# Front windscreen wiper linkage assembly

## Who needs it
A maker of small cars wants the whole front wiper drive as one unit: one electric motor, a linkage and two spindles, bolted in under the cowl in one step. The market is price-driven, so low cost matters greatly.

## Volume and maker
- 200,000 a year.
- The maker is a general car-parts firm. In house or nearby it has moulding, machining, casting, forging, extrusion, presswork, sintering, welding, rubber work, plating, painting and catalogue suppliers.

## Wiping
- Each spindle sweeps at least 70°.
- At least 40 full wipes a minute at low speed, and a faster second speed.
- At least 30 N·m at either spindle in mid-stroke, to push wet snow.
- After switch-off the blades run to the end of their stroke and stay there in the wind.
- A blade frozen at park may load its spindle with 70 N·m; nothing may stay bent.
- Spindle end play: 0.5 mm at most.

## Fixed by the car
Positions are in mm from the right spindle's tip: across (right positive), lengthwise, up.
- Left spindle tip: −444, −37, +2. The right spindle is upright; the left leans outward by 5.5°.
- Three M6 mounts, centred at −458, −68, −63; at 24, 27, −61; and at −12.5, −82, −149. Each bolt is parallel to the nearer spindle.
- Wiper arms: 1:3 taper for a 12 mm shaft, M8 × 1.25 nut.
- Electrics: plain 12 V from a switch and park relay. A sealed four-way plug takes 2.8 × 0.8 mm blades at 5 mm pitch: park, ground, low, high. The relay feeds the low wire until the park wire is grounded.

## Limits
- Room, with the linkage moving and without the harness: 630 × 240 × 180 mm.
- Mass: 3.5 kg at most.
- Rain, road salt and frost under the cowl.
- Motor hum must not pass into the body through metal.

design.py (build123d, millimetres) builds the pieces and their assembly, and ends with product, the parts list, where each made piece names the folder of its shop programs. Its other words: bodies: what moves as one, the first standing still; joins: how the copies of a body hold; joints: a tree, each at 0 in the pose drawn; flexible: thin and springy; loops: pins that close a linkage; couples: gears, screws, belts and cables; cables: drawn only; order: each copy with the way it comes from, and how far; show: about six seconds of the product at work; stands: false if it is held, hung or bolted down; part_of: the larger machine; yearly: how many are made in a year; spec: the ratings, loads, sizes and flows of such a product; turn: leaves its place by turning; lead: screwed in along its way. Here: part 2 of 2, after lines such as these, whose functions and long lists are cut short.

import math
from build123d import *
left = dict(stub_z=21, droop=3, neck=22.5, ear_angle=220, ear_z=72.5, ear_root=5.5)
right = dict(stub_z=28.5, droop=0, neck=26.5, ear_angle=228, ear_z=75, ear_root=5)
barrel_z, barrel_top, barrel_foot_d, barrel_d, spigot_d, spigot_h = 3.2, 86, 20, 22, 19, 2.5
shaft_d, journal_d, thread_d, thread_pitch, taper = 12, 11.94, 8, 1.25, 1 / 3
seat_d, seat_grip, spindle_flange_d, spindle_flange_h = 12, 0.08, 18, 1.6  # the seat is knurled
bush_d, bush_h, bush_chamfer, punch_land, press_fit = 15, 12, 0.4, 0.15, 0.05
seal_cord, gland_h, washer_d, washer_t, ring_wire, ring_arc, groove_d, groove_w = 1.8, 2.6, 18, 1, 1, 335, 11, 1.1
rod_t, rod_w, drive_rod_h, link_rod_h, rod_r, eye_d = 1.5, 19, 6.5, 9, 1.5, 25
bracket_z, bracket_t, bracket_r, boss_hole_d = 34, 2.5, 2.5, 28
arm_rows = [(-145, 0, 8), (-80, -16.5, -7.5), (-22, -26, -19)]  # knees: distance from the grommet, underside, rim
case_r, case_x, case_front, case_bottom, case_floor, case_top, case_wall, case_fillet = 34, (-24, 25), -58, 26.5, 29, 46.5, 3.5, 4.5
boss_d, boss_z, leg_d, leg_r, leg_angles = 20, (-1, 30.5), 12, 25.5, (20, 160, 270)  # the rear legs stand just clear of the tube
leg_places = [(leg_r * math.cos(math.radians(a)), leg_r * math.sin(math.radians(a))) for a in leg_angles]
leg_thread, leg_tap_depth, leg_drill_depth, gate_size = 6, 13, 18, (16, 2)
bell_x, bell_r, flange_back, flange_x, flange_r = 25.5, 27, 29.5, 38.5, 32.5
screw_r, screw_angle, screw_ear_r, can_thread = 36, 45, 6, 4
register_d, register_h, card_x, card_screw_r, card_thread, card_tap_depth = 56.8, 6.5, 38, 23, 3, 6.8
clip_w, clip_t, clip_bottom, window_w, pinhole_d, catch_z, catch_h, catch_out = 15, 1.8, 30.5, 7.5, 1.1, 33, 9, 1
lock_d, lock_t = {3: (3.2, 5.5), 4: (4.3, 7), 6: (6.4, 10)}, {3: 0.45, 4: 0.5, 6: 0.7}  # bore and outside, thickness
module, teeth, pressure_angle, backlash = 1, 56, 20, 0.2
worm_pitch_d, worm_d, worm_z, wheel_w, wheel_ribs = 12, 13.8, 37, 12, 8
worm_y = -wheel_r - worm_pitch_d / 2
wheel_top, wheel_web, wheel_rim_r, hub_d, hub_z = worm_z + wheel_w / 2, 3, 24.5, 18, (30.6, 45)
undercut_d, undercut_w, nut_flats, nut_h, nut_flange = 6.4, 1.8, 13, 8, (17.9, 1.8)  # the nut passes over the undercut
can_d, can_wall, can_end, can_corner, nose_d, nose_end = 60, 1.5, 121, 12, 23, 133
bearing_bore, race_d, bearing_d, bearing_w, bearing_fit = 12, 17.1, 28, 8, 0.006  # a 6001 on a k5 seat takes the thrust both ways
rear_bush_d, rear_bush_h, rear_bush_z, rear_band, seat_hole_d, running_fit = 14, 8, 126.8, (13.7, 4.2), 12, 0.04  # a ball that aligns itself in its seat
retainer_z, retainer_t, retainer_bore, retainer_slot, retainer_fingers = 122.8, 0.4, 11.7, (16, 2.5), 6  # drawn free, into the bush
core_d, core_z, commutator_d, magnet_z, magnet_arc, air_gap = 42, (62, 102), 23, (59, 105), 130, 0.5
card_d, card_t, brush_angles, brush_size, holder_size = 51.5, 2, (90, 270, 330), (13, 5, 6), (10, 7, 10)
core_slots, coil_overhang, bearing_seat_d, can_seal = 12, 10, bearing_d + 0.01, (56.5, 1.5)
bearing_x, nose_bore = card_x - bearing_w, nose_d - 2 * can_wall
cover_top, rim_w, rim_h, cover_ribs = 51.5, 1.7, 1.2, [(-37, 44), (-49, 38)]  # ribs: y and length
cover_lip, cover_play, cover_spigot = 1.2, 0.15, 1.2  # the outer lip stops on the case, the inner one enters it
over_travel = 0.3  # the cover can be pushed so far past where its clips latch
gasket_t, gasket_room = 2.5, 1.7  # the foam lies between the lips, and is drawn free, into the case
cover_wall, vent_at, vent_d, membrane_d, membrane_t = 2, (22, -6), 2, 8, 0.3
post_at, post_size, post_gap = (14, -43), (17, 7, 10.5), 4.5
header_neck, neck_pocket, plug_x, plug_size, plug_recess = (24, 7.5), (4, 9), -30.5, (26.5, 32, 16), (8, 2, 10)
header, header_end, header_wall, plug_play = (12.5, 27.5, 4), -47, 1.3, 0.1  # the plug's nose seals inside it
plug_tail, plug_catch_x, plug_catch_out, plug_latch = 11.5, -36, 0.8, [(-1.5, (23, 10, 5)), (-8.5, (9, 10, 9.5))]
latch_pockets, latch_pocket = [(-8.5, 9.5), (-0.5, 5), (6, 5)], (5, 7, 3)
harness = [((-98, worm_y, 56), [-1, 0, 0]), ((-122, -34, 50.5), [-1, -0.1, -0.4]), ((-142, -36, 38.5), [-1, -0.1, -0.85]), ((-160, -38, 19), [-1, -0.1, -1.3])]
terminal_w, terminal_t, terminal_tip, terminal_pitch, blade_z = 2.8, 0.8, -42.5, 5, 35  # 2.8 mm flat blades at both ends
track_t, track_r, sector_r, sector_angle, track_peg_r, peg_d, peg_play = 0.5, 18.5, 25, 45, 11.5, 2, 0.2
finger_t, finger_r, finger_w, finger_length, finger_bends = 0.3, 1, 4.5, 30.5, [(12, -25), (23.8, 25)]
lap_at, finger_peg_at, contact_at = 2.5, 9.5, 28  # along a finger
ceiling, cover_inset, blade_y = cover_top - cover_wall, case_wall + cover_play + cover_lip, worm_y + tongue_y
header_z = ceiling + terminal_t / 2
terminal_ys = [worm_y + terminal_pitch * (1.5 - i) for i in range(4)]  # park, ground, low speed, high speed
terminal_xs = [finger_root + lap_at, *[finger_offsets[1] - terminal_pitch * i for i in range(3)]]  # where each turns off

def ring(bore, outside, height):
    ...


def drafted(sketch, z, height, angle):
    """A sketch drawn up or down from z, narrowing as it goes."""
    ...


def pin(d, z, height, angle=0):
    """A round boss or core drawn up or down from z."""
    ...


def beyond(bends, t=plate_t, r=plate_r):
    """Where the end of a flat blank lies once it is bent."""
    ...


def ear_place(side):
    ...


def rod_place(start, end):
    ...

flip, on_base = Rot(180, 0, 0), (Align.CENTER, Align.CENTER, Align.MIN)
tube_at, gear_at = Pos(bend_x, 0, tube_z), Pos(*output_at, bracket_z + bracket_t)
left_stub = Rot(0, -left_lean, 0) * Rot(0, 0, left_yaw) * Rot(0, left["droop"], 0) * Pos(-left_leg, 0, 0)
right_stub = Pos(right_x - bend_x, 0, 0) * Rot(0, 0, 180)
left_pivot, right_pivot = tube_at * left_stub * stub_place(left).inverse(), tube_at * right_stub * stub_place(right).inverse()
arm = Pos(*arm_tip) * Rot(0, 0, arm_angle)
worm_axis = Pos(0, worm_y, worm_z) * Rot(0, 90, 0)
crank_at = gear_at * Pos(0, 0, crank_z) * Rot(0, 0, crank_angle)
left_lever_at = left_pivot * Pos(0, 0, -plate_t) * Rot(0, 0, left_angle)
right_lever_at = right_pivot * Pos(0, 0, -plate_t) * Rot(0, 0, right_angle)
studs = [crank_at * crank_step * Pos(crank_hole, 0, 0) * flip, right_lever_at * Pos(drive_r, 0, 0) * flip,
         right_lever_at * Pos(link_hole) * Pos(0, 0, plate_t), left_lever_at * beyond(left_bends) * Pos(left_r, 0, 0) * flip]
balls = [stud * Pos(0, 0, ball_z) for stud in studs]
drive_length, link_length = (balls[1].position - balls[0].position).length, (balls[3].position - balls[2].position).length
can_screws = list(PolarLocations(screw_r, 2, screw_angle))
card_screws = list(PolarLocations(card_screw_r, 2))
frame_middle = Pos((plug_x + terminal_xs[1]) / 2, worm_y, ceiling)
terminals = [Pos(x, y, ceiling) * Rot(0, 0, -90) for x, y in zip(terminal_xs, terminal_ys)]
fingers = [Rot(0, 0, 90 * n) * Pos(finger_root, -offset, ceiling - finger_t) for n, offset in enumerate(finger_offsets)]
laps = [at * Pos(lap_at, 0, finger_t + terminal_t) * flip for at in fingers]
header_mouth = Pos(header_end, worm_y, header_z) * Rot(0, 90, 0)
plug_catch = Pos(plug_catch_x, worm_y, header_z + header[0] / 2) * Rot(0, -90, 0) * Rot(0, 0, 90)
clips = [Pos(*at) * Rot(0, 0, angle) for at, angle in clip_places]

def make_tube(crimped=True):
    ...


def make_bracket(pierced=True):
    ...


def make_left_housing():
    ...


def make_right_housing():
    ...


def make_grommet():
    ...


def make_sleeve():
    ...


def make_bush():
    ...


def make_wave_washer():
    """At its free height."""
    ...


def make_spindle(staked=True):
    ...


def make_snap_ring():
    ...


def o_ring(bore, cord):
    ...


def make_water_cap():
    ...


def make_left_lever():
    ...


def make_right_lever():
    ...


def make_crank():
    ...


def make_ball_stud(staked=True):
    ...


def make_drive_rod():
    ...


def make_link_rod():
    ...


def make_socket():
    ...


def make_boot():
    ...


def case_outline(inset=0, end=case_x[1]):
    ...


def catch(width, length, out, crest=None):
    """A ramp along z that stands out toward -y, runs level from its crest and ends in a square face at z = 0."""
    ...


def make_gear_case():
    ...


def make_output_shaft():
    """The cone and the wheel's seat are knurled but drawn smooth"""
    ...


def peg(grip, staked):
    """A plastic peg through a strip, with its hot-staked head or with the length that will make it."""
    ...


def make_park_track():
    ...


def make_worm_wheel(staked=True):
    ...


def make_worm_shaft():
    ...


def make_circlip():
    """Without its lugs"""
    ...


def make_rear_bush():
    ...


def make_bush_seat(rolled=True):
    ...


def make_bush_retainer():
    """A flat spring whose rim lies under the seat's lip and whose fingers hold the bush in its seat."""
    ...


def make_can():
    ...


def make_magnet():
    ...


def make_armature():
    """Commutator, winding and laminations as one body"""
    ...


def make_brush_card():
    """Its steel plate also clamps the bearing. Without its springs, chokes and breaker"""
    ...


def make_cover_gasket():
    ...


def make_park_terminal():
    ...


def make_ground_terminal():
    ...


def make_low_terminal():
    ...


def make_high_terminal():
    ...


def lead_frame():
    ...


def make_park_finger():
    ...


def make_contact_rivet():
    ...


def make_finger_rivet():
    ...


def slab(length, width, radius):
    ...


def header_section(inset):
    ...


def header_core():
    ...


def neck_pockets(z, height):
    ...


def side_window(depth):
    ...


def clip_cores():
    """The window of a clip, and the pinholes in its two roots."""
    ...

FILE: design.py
def cover_moulding(staked):
    rim, (neck_w, neck_h), (length, width, height) = cover_top + rim_h, header_neck, post_size
    with BuildPart() as clip:
        for z, breadth, thickness in ((clip_bottom, clip_w - 2, clip_t - 0.3), (case_top, clip_w, clip_t)):
            with BuildSketch(Pos(0, -clip_t / 2 - 0.1, z)):
                Rectangle(breadth, thickness)
        loft(ruled=True)
        chamfer(clip.edges().filter_by(Axis.Y).group_by(Axis.Z)[0], 2)
        add(drafted(slab(clip_w + 1, 2 * clip_t + 2, 0.5), case_top, cover_top - case_top - 0.5, 1))
        add(side_window(2 * clip_t), mode=Mode.SUBTRACT)
    with BuildSketch() as panels:
        add(case_outline(rim_w))
        Circle(case_r, mode=Mode.SUBTRACT)
        Circle(case_r - rim_w)
    with BuildPart() as cover:
        add(drafted(case_outline(), case_top, rim - case_top, 1))
        extrude(Pos(0, 0, rim) * panels.sketch, -rim_h, mode=Mode.SUBTRACT)
        add([Pos(0, y) * drafted(slab(span, 1.4, 0.5), cover_top, 0.8, 3) for y, span in cover_ribs])
        add(Pos((plug_x + case_x[0]) / 2, worm_y) * drafted(slab(case_x[0] + 2 - plug_x, neck_w, 0.5), case_top, neck_h, 1))
        extrude(header_mouth * header_section(0), plug_x - header_end)
        add([plug_catch * catch(4, 4, plug_catch_out), *[at * clip.part for at in clips]])
        extrude(Pos(0, 0, case_top) * case_outline(end=flange_back + 3), over_travel, mode=Mode.SUBTRACT)
        extrude(Pos(0, 0, case_top) * case_outline(cover_lip), gasket_room, mode=Mode.SUBTRACT)
        add(drafted(case_outline(case_wall + cover_play), case_top + gasket_room, -gasket_room - cover_spigot, 0.6))
        add(drafted(case_outline(cover_inset), case_top - cover_spigot, ceiling - case_top + cover_spigot, 1), mode=Mode.SUBTRACT)
        add(Pos(terminal_xs[2], blade_y) * drafted(slab(3 * terminal_pitch + 1, terminal_t + 3, 0.3), ceiling, case_top - ceiling, 1))
        add([header_core(), *neck_pockets(case_top, ceiling - cover_lip - case_top), *neck_pockets(case_top + neck_h, cover_top - case_top - neck_h),
             *[at * core for at in clips[1:] for core in clip_cores()]], mode=Mode.SUBTRACT)
        with Locations(post_at):
            add(drafted(slab(length, width, 2.5), cover_top, height, 1))
            add(drafted(slab(length - 3.2, width - 3.2, 1), cover_top, height, -1), mode=Mode.SUBTRACT)
            add(drafted(slab(post_gap, width + 2, 0.5), cover_top + 2.5, height, -1), mode=Mode.SUBTRACT)
        add([at * Pos(finger_peg_at, 0, finger_t) * flip * peg(finger_t, staked) for at in fingers])
        add(Pos(vent_at) * pin(vent_d, ceiling, cover_wall), mode=Mode.SUBTRACT)
    return cover.part


def make_cover(staked=True):
    with BuildPart() as cover:
        with Locations(frame_middle.inverse()):
            add(cover_moulding(staked))
            add(lead_frame(), mode=Mode.SUBTRACT)
    return cover.part

def make_plug():
    """Its contacts and the seal round its nose are drawn as part of it, and its latch solid"""
    length, width, height = plug_size
    with BuildPart() as plug:
        with Locations((plug_x - length / 2, worm_y, header_z)):
            Box(length, width, height)
            fillet(plug.edges().filter_by(Axis.X), 2)
            with Locations((0, -width / 2, -0.5), (0, width / 2, -0.5)):
                Box(*plug_recess, mode=Mode.SUBTRACT)
            with Locations((length / 2, 0, -height / 2)):
                Box(6, width, 6, mode=Mode.SUBTRACT)
            for x, size in plug_latch:
                with Locations((x, 0, height / 2)):
                    Box(*size, align=on_base)
            for x, z in latch_pockets:
                with Locations((x, 0, height / 2 + z)):
                    Box(*latch_pocket, mode=Mode.SUBTRACT)
        with Locations(Pos(plug_x - length, worm_y, header_z + 2) * Rot(0, -90, 0)):
            add([drafted(slab(10, 19, 4), 0, plug_tail - 5, 1), drafted(slab(14, 22, 6), plug_tail - 5, 5, 25)])
        extrude(header_mouth * Pos(0, 0, -0.2) * header_section(-plug_play), length, mode=Mode.SUBTRACT)
        add(header_mouth * drafted(header_section(header_wall), -0.2, plug_x - cover_wall - header_end, 0.6))
        add([plug_catch * Pos(0, -0.1) * catch(4.4, 4.5, plug_catch_out), *lead_frame()], mode=Mode.SUBTRACT)
    return plug.part


def hexagon(flats, height):
    with BuildPart() as part:
        with BuildSketch():
            RegularPolygon(flats / 2, 6, major_radius=False)
        extrude(amount=height)
    return part.part


def screw(d, length, head):
    with BuildPart() as part:
        add([head, pin(d, 0, -length)])
    return part.part


def cap_screw(d, length, head_d, key):
    return screw(d, length, pin(head_d, 0, d) - Pos(0, 0, d / 2) * hexagon(key, d))


def lock_washer(d):
    """A ribbed conical spring, pressed flat by its screw; the ribs are drawn smooth"""
    return ring(*lock_d[d], lock_t[d])


def make_crank_nut():
    with BuildPart() as nut:
        add([hexagon(nut_flats, nut_h), pin(nut_flange[0], 0, nut_flange[1])])
        Hole(thread_d / 2)
    return nut.part


pivots, motor = [left_pivot, right_pivot], gear_at * worm_axis
mounts = [left_pivot * ear_place(left), right_pivot * ear_place(right), arm * Pos(0, 0, bracket_z + arm_rows[-1][1] + bracket_t / 2)]
drive_rod_at, link_rod_at = rod_place(balls[0], balls[1]), rod_place(balls[2], balls[3])
sockets = [drive_rod_at, drive_rod_at * Pos(drive_length, 0, 0), link_rod_at * flip, link_rod_at * Pos(link_length, 0, 0)]
bolt_seats = [gear_at * Pos(x, y, -bracket_t) * flip for x, y in leg_places]
card_seats = [motor * at * Pos(0, 0, card_x + card_t) for at in card_screws]
can_seats = [motor * at * Pos(0, 0, flange_x + can_wall) for at in can_screws]

if __name__ == "__main__":
    bush, washer, seal, snap_ring = make_bush(), ring(shaft_d + 0.1, washer_d, washer_t), o_ring(shaft_d, seal_cord), make_snap_ring()
    assembly = Compound(children=[
        tube_at * make_tube(),  # Tube-1
        Pos(0, 0, bracket_z) * make_bracket(),  # Bracket-1
        left_pivot * make_left_housing(),  # Left housing-1
        right_pivot * make_right_housing(),  # Right housing-1
        *[at * make_grommet() for at in mounts],  # Grommet
        *[at * make_sleeve() for at in mounts],  # Sleeve
        *[at * Pos(0, 0, z) * bush for at in pivots for z in (barrel_z, barrel_top - gland_h - bush_h)],  # Bush
        *[gear_at * Pos(0, 0, z) * bush for z in (boss_z[0] + gland_h, boss_z[1] - bush_h)],  # Bush
        *[at * make_spindle() for at in pivots],  # Spindle
        *[at * Pos(0, 0, (spindle_flange_h + barrel_z - washer_t) / 2) * make_wave_washer() for at in pivots],  # Wave washer
        *[at * Pos(0, 0, z) * washer for at in pivots for z in (barrel_z - washer_t, barrel_top)],  # Washer
        gear_at * Pos(0, 0, boss_z[0] - washer_t) * washer,  # Washer-5
        *[at * Pos(0, 0, barrel_top - gland_h / 2) * seal for at in pivots],  # Shaft seal
        gear_at * Pos(0, 0, boss_z[0] + gland_h / 2) * seal,  # Shaft seal-3
        *[at * Pos(0, 0, barrel_top + washer_t) * snap_ring for at in pivots],  # Snap ring
        gear_at * Pos(0, 0, boss_z[0] - washer_t - groove_w) * snap_ring,  # Snap ring-3
        *[at * Pos(0, 0, barrel_top - spigot_h) * make_water_cap() for at in pivots],  # Water cap
        left_lever_at * make_left_lever(),  # Left lever-1
        right_lever_at * make_right_lever(),  # Right lever-1
        crank_at * make_crank(),  # Crank-1
        crank_at * flip * make_crank_nut(),  # Crank nut-1
        *[at * make_ball_stud() for at in studs],  # Ball stud
        drive_rod_at * flip * Pos(0, 0, -rod_t / 2) * make_drive_rod(),  # Drive rod-1
        link_rod_at * Pos(0, 0, -rod_t / 2) * make_link_rod(),  # Link rod-1
        *[at * make_socket() for at in sockets],  # Socket
        *[at * make_boot() for at in sockets],  # Boot
        gear_at * make_gear_case(),  # Gear case-1
        *[at * lock_washer(leg_thread) for at in bolt_seats],  # Motor lock washer
        *[at * Pos(0, 0, lock_t[leg_thread]) * screw(leg_thread, 14, hexagon(10, 4)) for at in bolt_seats],  # Motor bolt
        gear_at * make_output_shaft(),  # Output shaft-1
        gear_at * make_worm_wheel(),  # Worm wheel-1
        gear_at * Pos(0, 0, wheel_top - track_t) * make_park_track(),  # Park track-1
        motor * make_worm_shaft(),  # Worm shaft-1
        motor * make_armature(),  # Armature-1

        motor * Pos(0, 0, bearing_x) * ring(bearing_bore, race_d, bearing_w),  # Bearing inner ring-1
        motor * Pos(0, 0, bearing_x) * ring(race_d + 0.1, bearing_d, bearing_w),  # Bearing outer ring-1
        motor * Pos(0, 0, card_x) * make_circlip(),  # Circlip-1
        motor * Pos(0, 0, rear_bush_z) * make_rear_bush(),  # Rear bush-1
        motor * Pos(0, 0, rear_bush_z) * make_bush_seat(),  # Bush seat-1
        motor * Pos(0, 0, retainer_z) * make_bush_retainer(),  # Bush retainer-1
        motor * Pos(0, 0, card_x) * make_brush_card(),  # Brush card-1
        *[at * lock_washer(card_thread) for at in card_seats],  # Card lock washer
        *[at * Pos(0, 0, lock_t[card_thread]) * cap_screw(card_thread, 8, 5.5, 2.5) for at in card_seats],  # Card screw
        motor * make_can(),  # Can-1
        *[motor * Rot(0, 0, angle - magnet_arc / 2) * make_magnet() for angle in (0, 180)],  # Magnet
        motor * Pos(0, 0, flange_x + 0.6) * o_ring(*can_seal),  # Can seal-1
        *[at * lock_washer(can_thread) for at in can_seats],  # Can lock washer
        *[at * Pos(0, 0, lock_t[can_thread]) * cap_screw(can_thread, 8, 7, 3) for at in can_seats],  # Can screw
        gear_at * Pos(0, 0, case_top + gasket_room - gasket_t) * make_cover_gasket(),  # Cover gasket-1
        gear_at * frame_middle * make_cover(),  # Cover-1
        gear_at * Pos(*vent_at, ceiling) * pin(membrane_d, 0, -membrane_t),  # Vent membrane-1
        gear_at * terminals[0] * make_park_terminal(),  # Park terminal-1
        gear_at * terminals[1] * make_ground_terminal(),  # Ground terminal-1
        gear_at * terminals[2] * make_low_terminal(),  # Low terminal-1
        gear_at * terminals[3] * make_high_terminal(),  # High terminal-1
        *[gear_at * at * make_park_finger() for at in fingers],  # Park finger
        *[gear_at * at * beyond(finger_bends, finger_t, finger_r) * Pos(contact_at, 0) * make_contact_rivet() for at in fingers],  # Contact rivet
        *[gear_at * at * make_finger_rivet() for at in laps],  # Finger rivet
        gear_at * make_plug(),  # Plug-1
    ])


def made(name, material, finish, **more):
    return name, {"folder": name.lower().replace(" ", "_"), "material": material, "finish": finish, **more}


def point(place, x=0, y=0, z=0):
    return list((place * Pos(x, y, z)).position)


def way(place, x=0, y=0, z=1):
    return list((place * Pos(x, y, z)).position - place.position)


def put(copies, direction, travel):
    return {"put": copies.split(", "), "from": direction, "travel": travel}


def group(name, first, *steps):
    return {"group": name, "steps": [{"put": first.split(", ")}, *steps]}


def pivot_steps(n, name, pivot, stub, stud_numbers):
    up, down = way(pivot), way(pivot * flip)
    return [group(f"{name} housing", f"{name} housing-1", put(f"Bush-{2 * n - 1}", down, 15), put(f"Bush-{2 * n}", up, 18)),
            put(f"@{name} housing", way(stub, -1, 0, 0), 50),
            group(f"{name} spindle", f"{name} lever-1", *[put(f"Ball stud-{k}", way(studs[k - 1]), 12) for k in stud_numbers],
                  put(f"Spindle-{n}", up, 12), put(f"Wave washer-{n}", up, 140), put(f"Washer-{2 * n - 1}", up, 140)),
            put(f"@{name} spindle", down, 145),
            *[put(copy, up, 60) for copy in (f"Shaft seal-{n}", f"Washer-{2 * n}", f"Snap ring-{n}", f"Water cap-{n}")]]


def rod_group(name, numbers):
    return group(name, f"{name}-1", *[put(f"{piece}-{n}", way(sockets[n - 1]), 12) for piece in ("Socket", "Boot") for n in numbers])


def wire(colour, d, *stations):
    return {"d": d, "finish": f"{colour} plastic", "through": [["frame", point(gear_at, *at), direction] for at, direction in stations]}


UP, DOWN, LEFT, RIGHT = [0, 0, 1], [0, 0, -1], [-1, 0, 0], [1, 0, 0]
tracks = ["Park terminal", "Ground terminal", "Low terminal", "High terminal"]

product = {
    "name": "Windscreen wiper module",
    "yearly": 200000,
    "pieces": {
        **dict([
            made("Tube", "mild steel S235", "zinc steel", set=True),
            made("Bracket", "structural steel S355", "zinc steel"),  # S355MC forming strip, as are crank and levers
            made("Left housing", "aluminium A380", "aluminium"),
            made("Right housing", "aluminium A380", "aluminium"),
            made("Grommet", "rubber EPDM", "black rubber"),
            made("Sleeve", "cold-heading steel C10C", "zinc steel"),
            made("Bush", "sintered bronze", "bronze"),
            made("Spindle", "case-hardening steel 16MnCr5", "blackened steel", set=True),  # black-passivated zinc
            made("Water cap", "PP", "#45423e plastic"),
            made("Left lever", "structural steel S355", "zinc steel"),
            made("Right lever", "structural steel S355", "zinc steel"),
            made("Crank", "structural steel S355", "zinc steel"),
            made("Ball stud", "cold-heading steel C10C", "zinc steel", set=True),
            made("Drive rod", "galvanised steel DX51D", "zinc steel"),
            made("Link rod", "galvanised steel DX51D", "zinc steel"),
            made("Socket", "acetal (POM)", "black plastic"),
            made("Boot", "rubber CR", "black rubber"),
            made("Gear case", "aluminium A380", "aluminium"),
            made("Output shaft", "bolt steel 23MnB4", "zinc steel"),
            made("Worm wheel", "acetal (POM)", "white plastic", set=True),
            made("Park track", "brass C260", "brass"),
            made("Worm shaft", "steel C45", "steel"),
            made("Rear bush", "sintered bronze", "bronze"),
            made("Bush seat", "cold-heading steel C10C", "steel", set=True),
            made("Bush retainer", "spring steel", "steel", flexible=True),
            made("Can", "steel DC01", "zinc steel"),
            made("Cover gasket", "foam", "black rubber"),  # closed-cell NBR, adhesive on one face
            made("Cover", "PBT-GF30", "#42474b plastic", set=True),
            *[made(name, "brass C260", "tin") for name in tracks],
            made("Park finger", "phosphor bronze", "bronze", flexible=True),
        ]),
        "Wave washer": {"bought": "wave spring washer 12.2 x 18 x 0.3, three waves, 0.9 high", "material": "stainless spring steel", "finish": "steel",
                        "grams": 0.3, "flexible": True},
        # The shims are picked in steps of 0.1 to set the end play of each shaft; one thickness is listed
        "Washer": {"bought": "shim washer DIN 988 12 x 18 x 1", "material": "stainless steel", "finish": "steel", "grams": 1},
        "Snap ring": {"bought": "wire retaining ring DIN 7993 A12", "material": "stainless spring steel", "finish": "steel", "grams": 0.2, "flexible": True},
        "Circlip": {"bought": "circlip DIN 471 12 x 1", "material": "spring steel", "finish": "blackened steel", "grams": 0.5, "flexible": True},
        "Shaft seal": {"bought": "ORING 12x1.8"},
        "Can seal": {"bought": "ORING 56.5x1.5"},
        "Crank nut": {"bought": "serrated flange lock nut DIN 6923 M8", "material": "steel", "finish": "zinc steel", "grams": 7,
                      "threads": [{"male": False, "d": thread_d, "pitch": thread_pitch, "from": [0, 0, 0], "to": [0, 0, nut_h]}]},
        "Motor bolt": {"bought": "ISO4017 M6x14", "finish": "zinc steel"},
        "Can screw": {"bought": "ISO4762 M4x8", "finish": "zinc steel"},
        "Card screw": {"bought": "ISO4762 M3x8"},
        **{name: {"bought": f"ribbed conical lock washer {lock_d[d][0]} x {lock_d[d][1]} x {lock_t[d]}, zinc flake coated",
                  "material": "spring steel", "finish": "zinc steel", "grams": grams}
           for name, d, grams in (("Motor lock washer", leg_thread, 0.25), ("Can lock washer", can_thread, 0.1), ("Card lock washer", card_thread, 0.05))},
        "Contact rivet": {"bought": "silver-nickel contact rivet 3 x 1.2, shank 1.5", "material": "silver", "finish": "silver", "grams": 0.1},
        "Finger rivet": {"bought": "semi-tubular brass rivet 1.5 x 2", "material": "brass", "finish": "brass", "grams": 0.05},
        "Bearing inner ring": {"bought": "BEARING 6001"},
        "Bearing outer ring": {"bought": "BEARING 6001"},
        "Armature": {"bought": "wound 12-slot armature core with commutator, 12 V 50 W", "material": "steel and copper", "finish": "copper", "grams": 390},
        "Brush card": {"bought": "brush card 12 V with three sprung carbon brushes, chokes, thermal breaker and sockets for 2.8 mm blades",
                       "material": "steel and phenolic", "finish": "#6b4a2b plastic", "grams": 48},
        "Magnet": {"bought": "ferrite arc magnet 57 x 43 x 46", "material": "ferrite", "finish": "dark grey plastic", "grams": 88},
        "Vent membrane": {"bought": "self-adhesive acrylic vent membrane 8 x 0.3", "material": "acrylic", "finish": "white plastic", "grams": 0.02},
        "Plug": {"bought": "sealed 4-way harness plug for 2.8 mm blades at 5 mm pitch, 25 A", "material": "PA6", "finish": "#42474b plastic", "grams": 14},
    },
    "bodies": {
        "frame": ["Tube-1"],
        "armature": ["Worm shaft-1", "Armature-1", "Circlip-1", "Bearing inner ring-1"],
        "crank": ["Output shaft-1", "Worm wheel-1", "Park track-1", "Snap ring-3", "Crank-1", "Crank nut-1", "Ball stud-1"],
        "drive rod": ["Drive rod-1", "Socket-1", "Socket-2", "Boot-1", "Boot-2"],
        "right spindle": ["Spindle-2", "Snap ring-2", "Right lever-1", "Ball stud-2", "Ball stud-3"],
        "link rod": ["Link rod-1", "Socket-3", "Socket-4", "Boot-3", "Boot-4"],
        "left spindle": ["Spindle-1", "Snap ring-1", "Left lever-1", "Ball stud-4"],
    },
    "joins": [
        ["Bracket-1", "Tube-1", "weld"],  # MIG along the saddle's edge and across both its ends, spots along its slope
        ["Tube-1", "Left housing-1", "crimp"], ["Tube-1", "Right housing-1", "crimp"],
        *[[f"Sleeve-{n}", f"Grommet-{n}", "press"] for n in (1, 2, 3)],
        *[[f"Bush-{2 * n + k}", seat, "press"] for n, seat in enumerate(["Left housing-1", "Right housing-1", "Gear case-1"]) for k in (1, 2)],  # to depth, on a shouldered sizing pin
        ["Water cap-1", "Left housing-1", "snap"], ["Water cap-2", "Right housing-1", "snap"],
        *[[spindle, lever, how] for spindle, lever in (("Spindle-1", "Left lever-1"), ("Spindle-2", "Right lever-1")) for how in ("press", "stake")],
        *[[f"Snap ring-{n}", shaft, "snap"] for n, shaft in enumerate(["Spindle-1", "Spindle-2", "Output shaft-1"], 1)],
        *[[f"Ball stud-{n}", plate, "stake"] for n, plate in enumerate(["Crank-1", "Right lever-1", "Right lever-1", "Left lever-1"], 1)],
        *[[f"Socket-{n}", eye, "overmould"] for n, eye in enumerate(["Drive rod-1", "Drive rod-1", "Link rod-1", "Link rod-1"], 1)],
        *[[f"Boot-{n}", f"Socket-{n}", "press"] for n in (1, 2, 3, 4)],  # stretched on, and kept there by the stud's collar
        *[[f"Socket-{n}", f"Ball stud-{n}", "snap"] for n in (2, 3)],  # 1 and 4 snap on alike, and stand under loops
        ["Crank-1", "Output shaft-1", "press"],  # the nut, at 18 N m, beds the knurled cone in the crank
        ["Worm wheel-1", "Output shaft-1", "overmould"], ["Worm wheel-1", "Park track-1", "stake"],
        *[[copy, "Worm shaft-1", "press"] for copy in ("Armature-1", "Bearing inner ring-1")],
        ["Circlip-1", "Worm shaft-1", "snap"],
        ["Bush seat-1", "Can-1", "press"], ["Bush seat-1", "Bush retainer-1", "stake"],
        ["Magnet-1", "Can-1", "glue"], ["Magnet-2", "Can-1", "glue"],
        *[["Cover-1", f"{name}-1", "overmould"] for name in tracks],
        *[[piece, f"Park finger-{n}", "stake"] for n in (1, 2) for piece in ("Cover-1", f"Contact rivet-{n}", f"Finger rivet-{n}")],
        ["Finger rivet-1", "Park terminal-1", "stake"], ["Finger rivet-2", "Ground terminal-1", "stake"],
        ["Cover gasket-1", "Cover-1", "glue"], ["Vent membrane-1", "Cover-1", "glue"],
        ["Cover-1", "Gear case-1", "snap"], ["Plug-1", "Cover-1", "snap"],
    ],
    "joints": [  # no stops: the rods alone limit the sweeps, to 77 and 81 degrees, and the tilt of the balls, to 7
        {"name": "motor", "type": "hinge", "on": "frame", "moves": "armature", "at": point(motor), "axis": LEFT},
        {"name": "crank", "type": "hinge", "on": "frame", "moves": "crank", "at": point(gear_at), "axis": UP},
        {"name": "right sweep", "type": "hinge", "on": "frame", "moves": "right spindle", "at": point(right_pivot), "axis": way(right_pivot)},
        {"name": "drive rod", "type": "ball", "on": "right spindle", "moves": "drive rod", "at": point(balls[1]), "axis": UP},
        {"name": "link rod", "type": "ball", "on": "right spindle", "moves": "link rod", "at": point(balls[2]), "axis": UP},
        {"name": "left sweep", "type": "hinge", "on": "frame", "moves": "left spindle", "at": point(left_pivot), "axis": way(left_pivot)},
    ],
    "loops": [{"between": ["drive rod", "crank"], "type": "ball", "at": point(balls[0]), "axis": UP},
              {"between": ["link rod", "left spindle"], "type": "ball", "at": point(balls[3]), "axis": UP}],
    "couples": [{"follows": "crank", "drive": "motor", "ratio": 1 / teeth, "between": ["Worm wheel-1", "Worm shaft-1"]}],
    "cables": [  # fuse, switch and park relay belong to the car; the thermal breaker is on the brush card
        wire("black", 8, *harness),
        *[wire(colour, 2.2, ((plug_x - plug_size[0] - plug_tail, y, header_z + 2), [-1, 0, 0.2 + rise / 8]),
               (Vector(harness[0][0]) + (-2, (y - worm_y) / 4, rise), LEFT))
          for colour, y, rise in zip(("black", "brown", "#c8502d", "#4fb86a"), terminal_ys, (0.8, -2, -0.5, 2))],
    ],
    "order": [  # sockets, wheel and cover are moulded round their inserts, and the link rod snaps on one end at a time
        {"put": ["Tube-1"]}, put("Bracket-1", DOWN, 30),
        *pivot_steps(1, "Left", left_pivot, left_stub, [4]), *pivot_steps(2, "Right", right_pivot, right_stub, [2, 3]),
        group("core", "Armature-1", put("Brush card-1", LEFT, 20)),
        group("armature", "Worm shaft-1", put("Bearing outer ring-1, Bearing inner ring-1", RIGHT, 105), put("Circlip-1", RIGHT, 100), put("@core", RIGHT, 135)),
        group("rear bearing", "Bush seat-1", put("Rear bush-1", LEFT, 15), put("Bush retainer-1", LEFT, 15)),
        group("can", "Can-1", put("@rear bearing", LEFT, 100), put("Magnet-1, Magnet-2", LEFT, 70)),
        group("wheel", "Output shaft-1", put("Worm wheel-1", UP, 20), put("Park track-1", UP, 10)),
        *[group(f"finger {n}", f"Park finger-{n}", put(f"Contact rivet-{n}", DOWN, 5)) for n in (1, 2)],
        group("cover", ", ".join(f"{name}-1" for name in tracks), put("Finger rivet-1, Finger rivet-2", UP, 5), put("Cover-1", UP, 30),
              put("@finger 1", DOWN, 25), put("@finger 2", DOWN, 25), put("Vent membrane-1, Cover gasket-1", DOWN, 25)),
        # Worm, wheel and park track get 12 g of lithium grease before the cover goes on; barrels and sockets are greased too
        group("gear motor", "Gear case-1", put("Bush-5", DOWN, 20), put("Bush-6", UP, 55), put("@armature", RIGHT, 75),
              *[{"put": [f"{piece}-{n}"], "path": [[14, 0, 0], [0, 0, z]]} for n, z in ((1, -20), (2, 20)) for piece in ("Card lock washer", "Card screw")],
              put("Can seal-1", RIGHT, 100), put("@can", RIGHT, 100),
              put("Can lock washer-1, Can lock washer-2", RIGHT, 15), put("Can screw-1, Can screw-2", RIGHT, 15),
              {**put("@wheel", UP, 95), "lead": teeth * math.pi * worm_pitch_d, "at": point(gear_at)},
              *[put(copy, DOWN, 25) for copy in ("Shaft seal-3", "Washer-5", "Snap ring-3")], put("@cover", UP, 45)),
        put("@gear motor", UP, 50), put("Motor lock washer-1, Motor lock washer-2, Motor lock washer-3", DOWN, 20),
        put("Motor bolt-1, Motor bolt-2, Motor bolt-3", DOWN, 20),
        group("crank", "Crank-1", put("Ball stud-1", DOWN, 12)), put("@crank", DOWN, 20), put("Crank nut-1", DOWN, 12),
        rod_group("Drive rod", (1, 2)), put("@Drive rod", DOWN, 20),
        rod_group("Link rod", (3, 4)),
        {**put("@Link rod", [0, 1, 0], 60), "turn": {"at": point(link_rod_at, link_length / 2), "axis": way(link_rod_at, 0, 1, 0), "angle": 5}},
        *[put(f"{piece}-{n}", way(at * flip), 20) for n, at in enumerate(mounts, 1) for piece in ("Grommet", "Sleeve")],
        put("Plug-1", LEFT, 20),
    ],
    "show": [{"move": {"motor": 4 * 360 * teeth}, "seconds": 5.4, "steady": True}],  # low speed: 2500 rpm, 45 wipes a minute
    "stands": False,  # bolted to the car through its three sleeves, which lie in three planes
    "part_of": "car",
    "spec": {"volts": 12, "watts": 50, "grams": 3000, "size": [560, None, 160], "mates": [["Spindle-1", "M8"], ["Spindle-2", "M8"]],
             "work": [{"drive": "motor", "by": "motor", "out": "crank", "newtons": 20000, "rated": 900}],
             # Stalled; a blade that is frozen at park stops the motor once its arm has bent by 6 degrees
             "loads": [{"joint": "crank", "newton_metres": 25}, *[{"joint": sweep, "newton_metres": 80} for sweep in ("left sweep", "right sweep")]]},
}
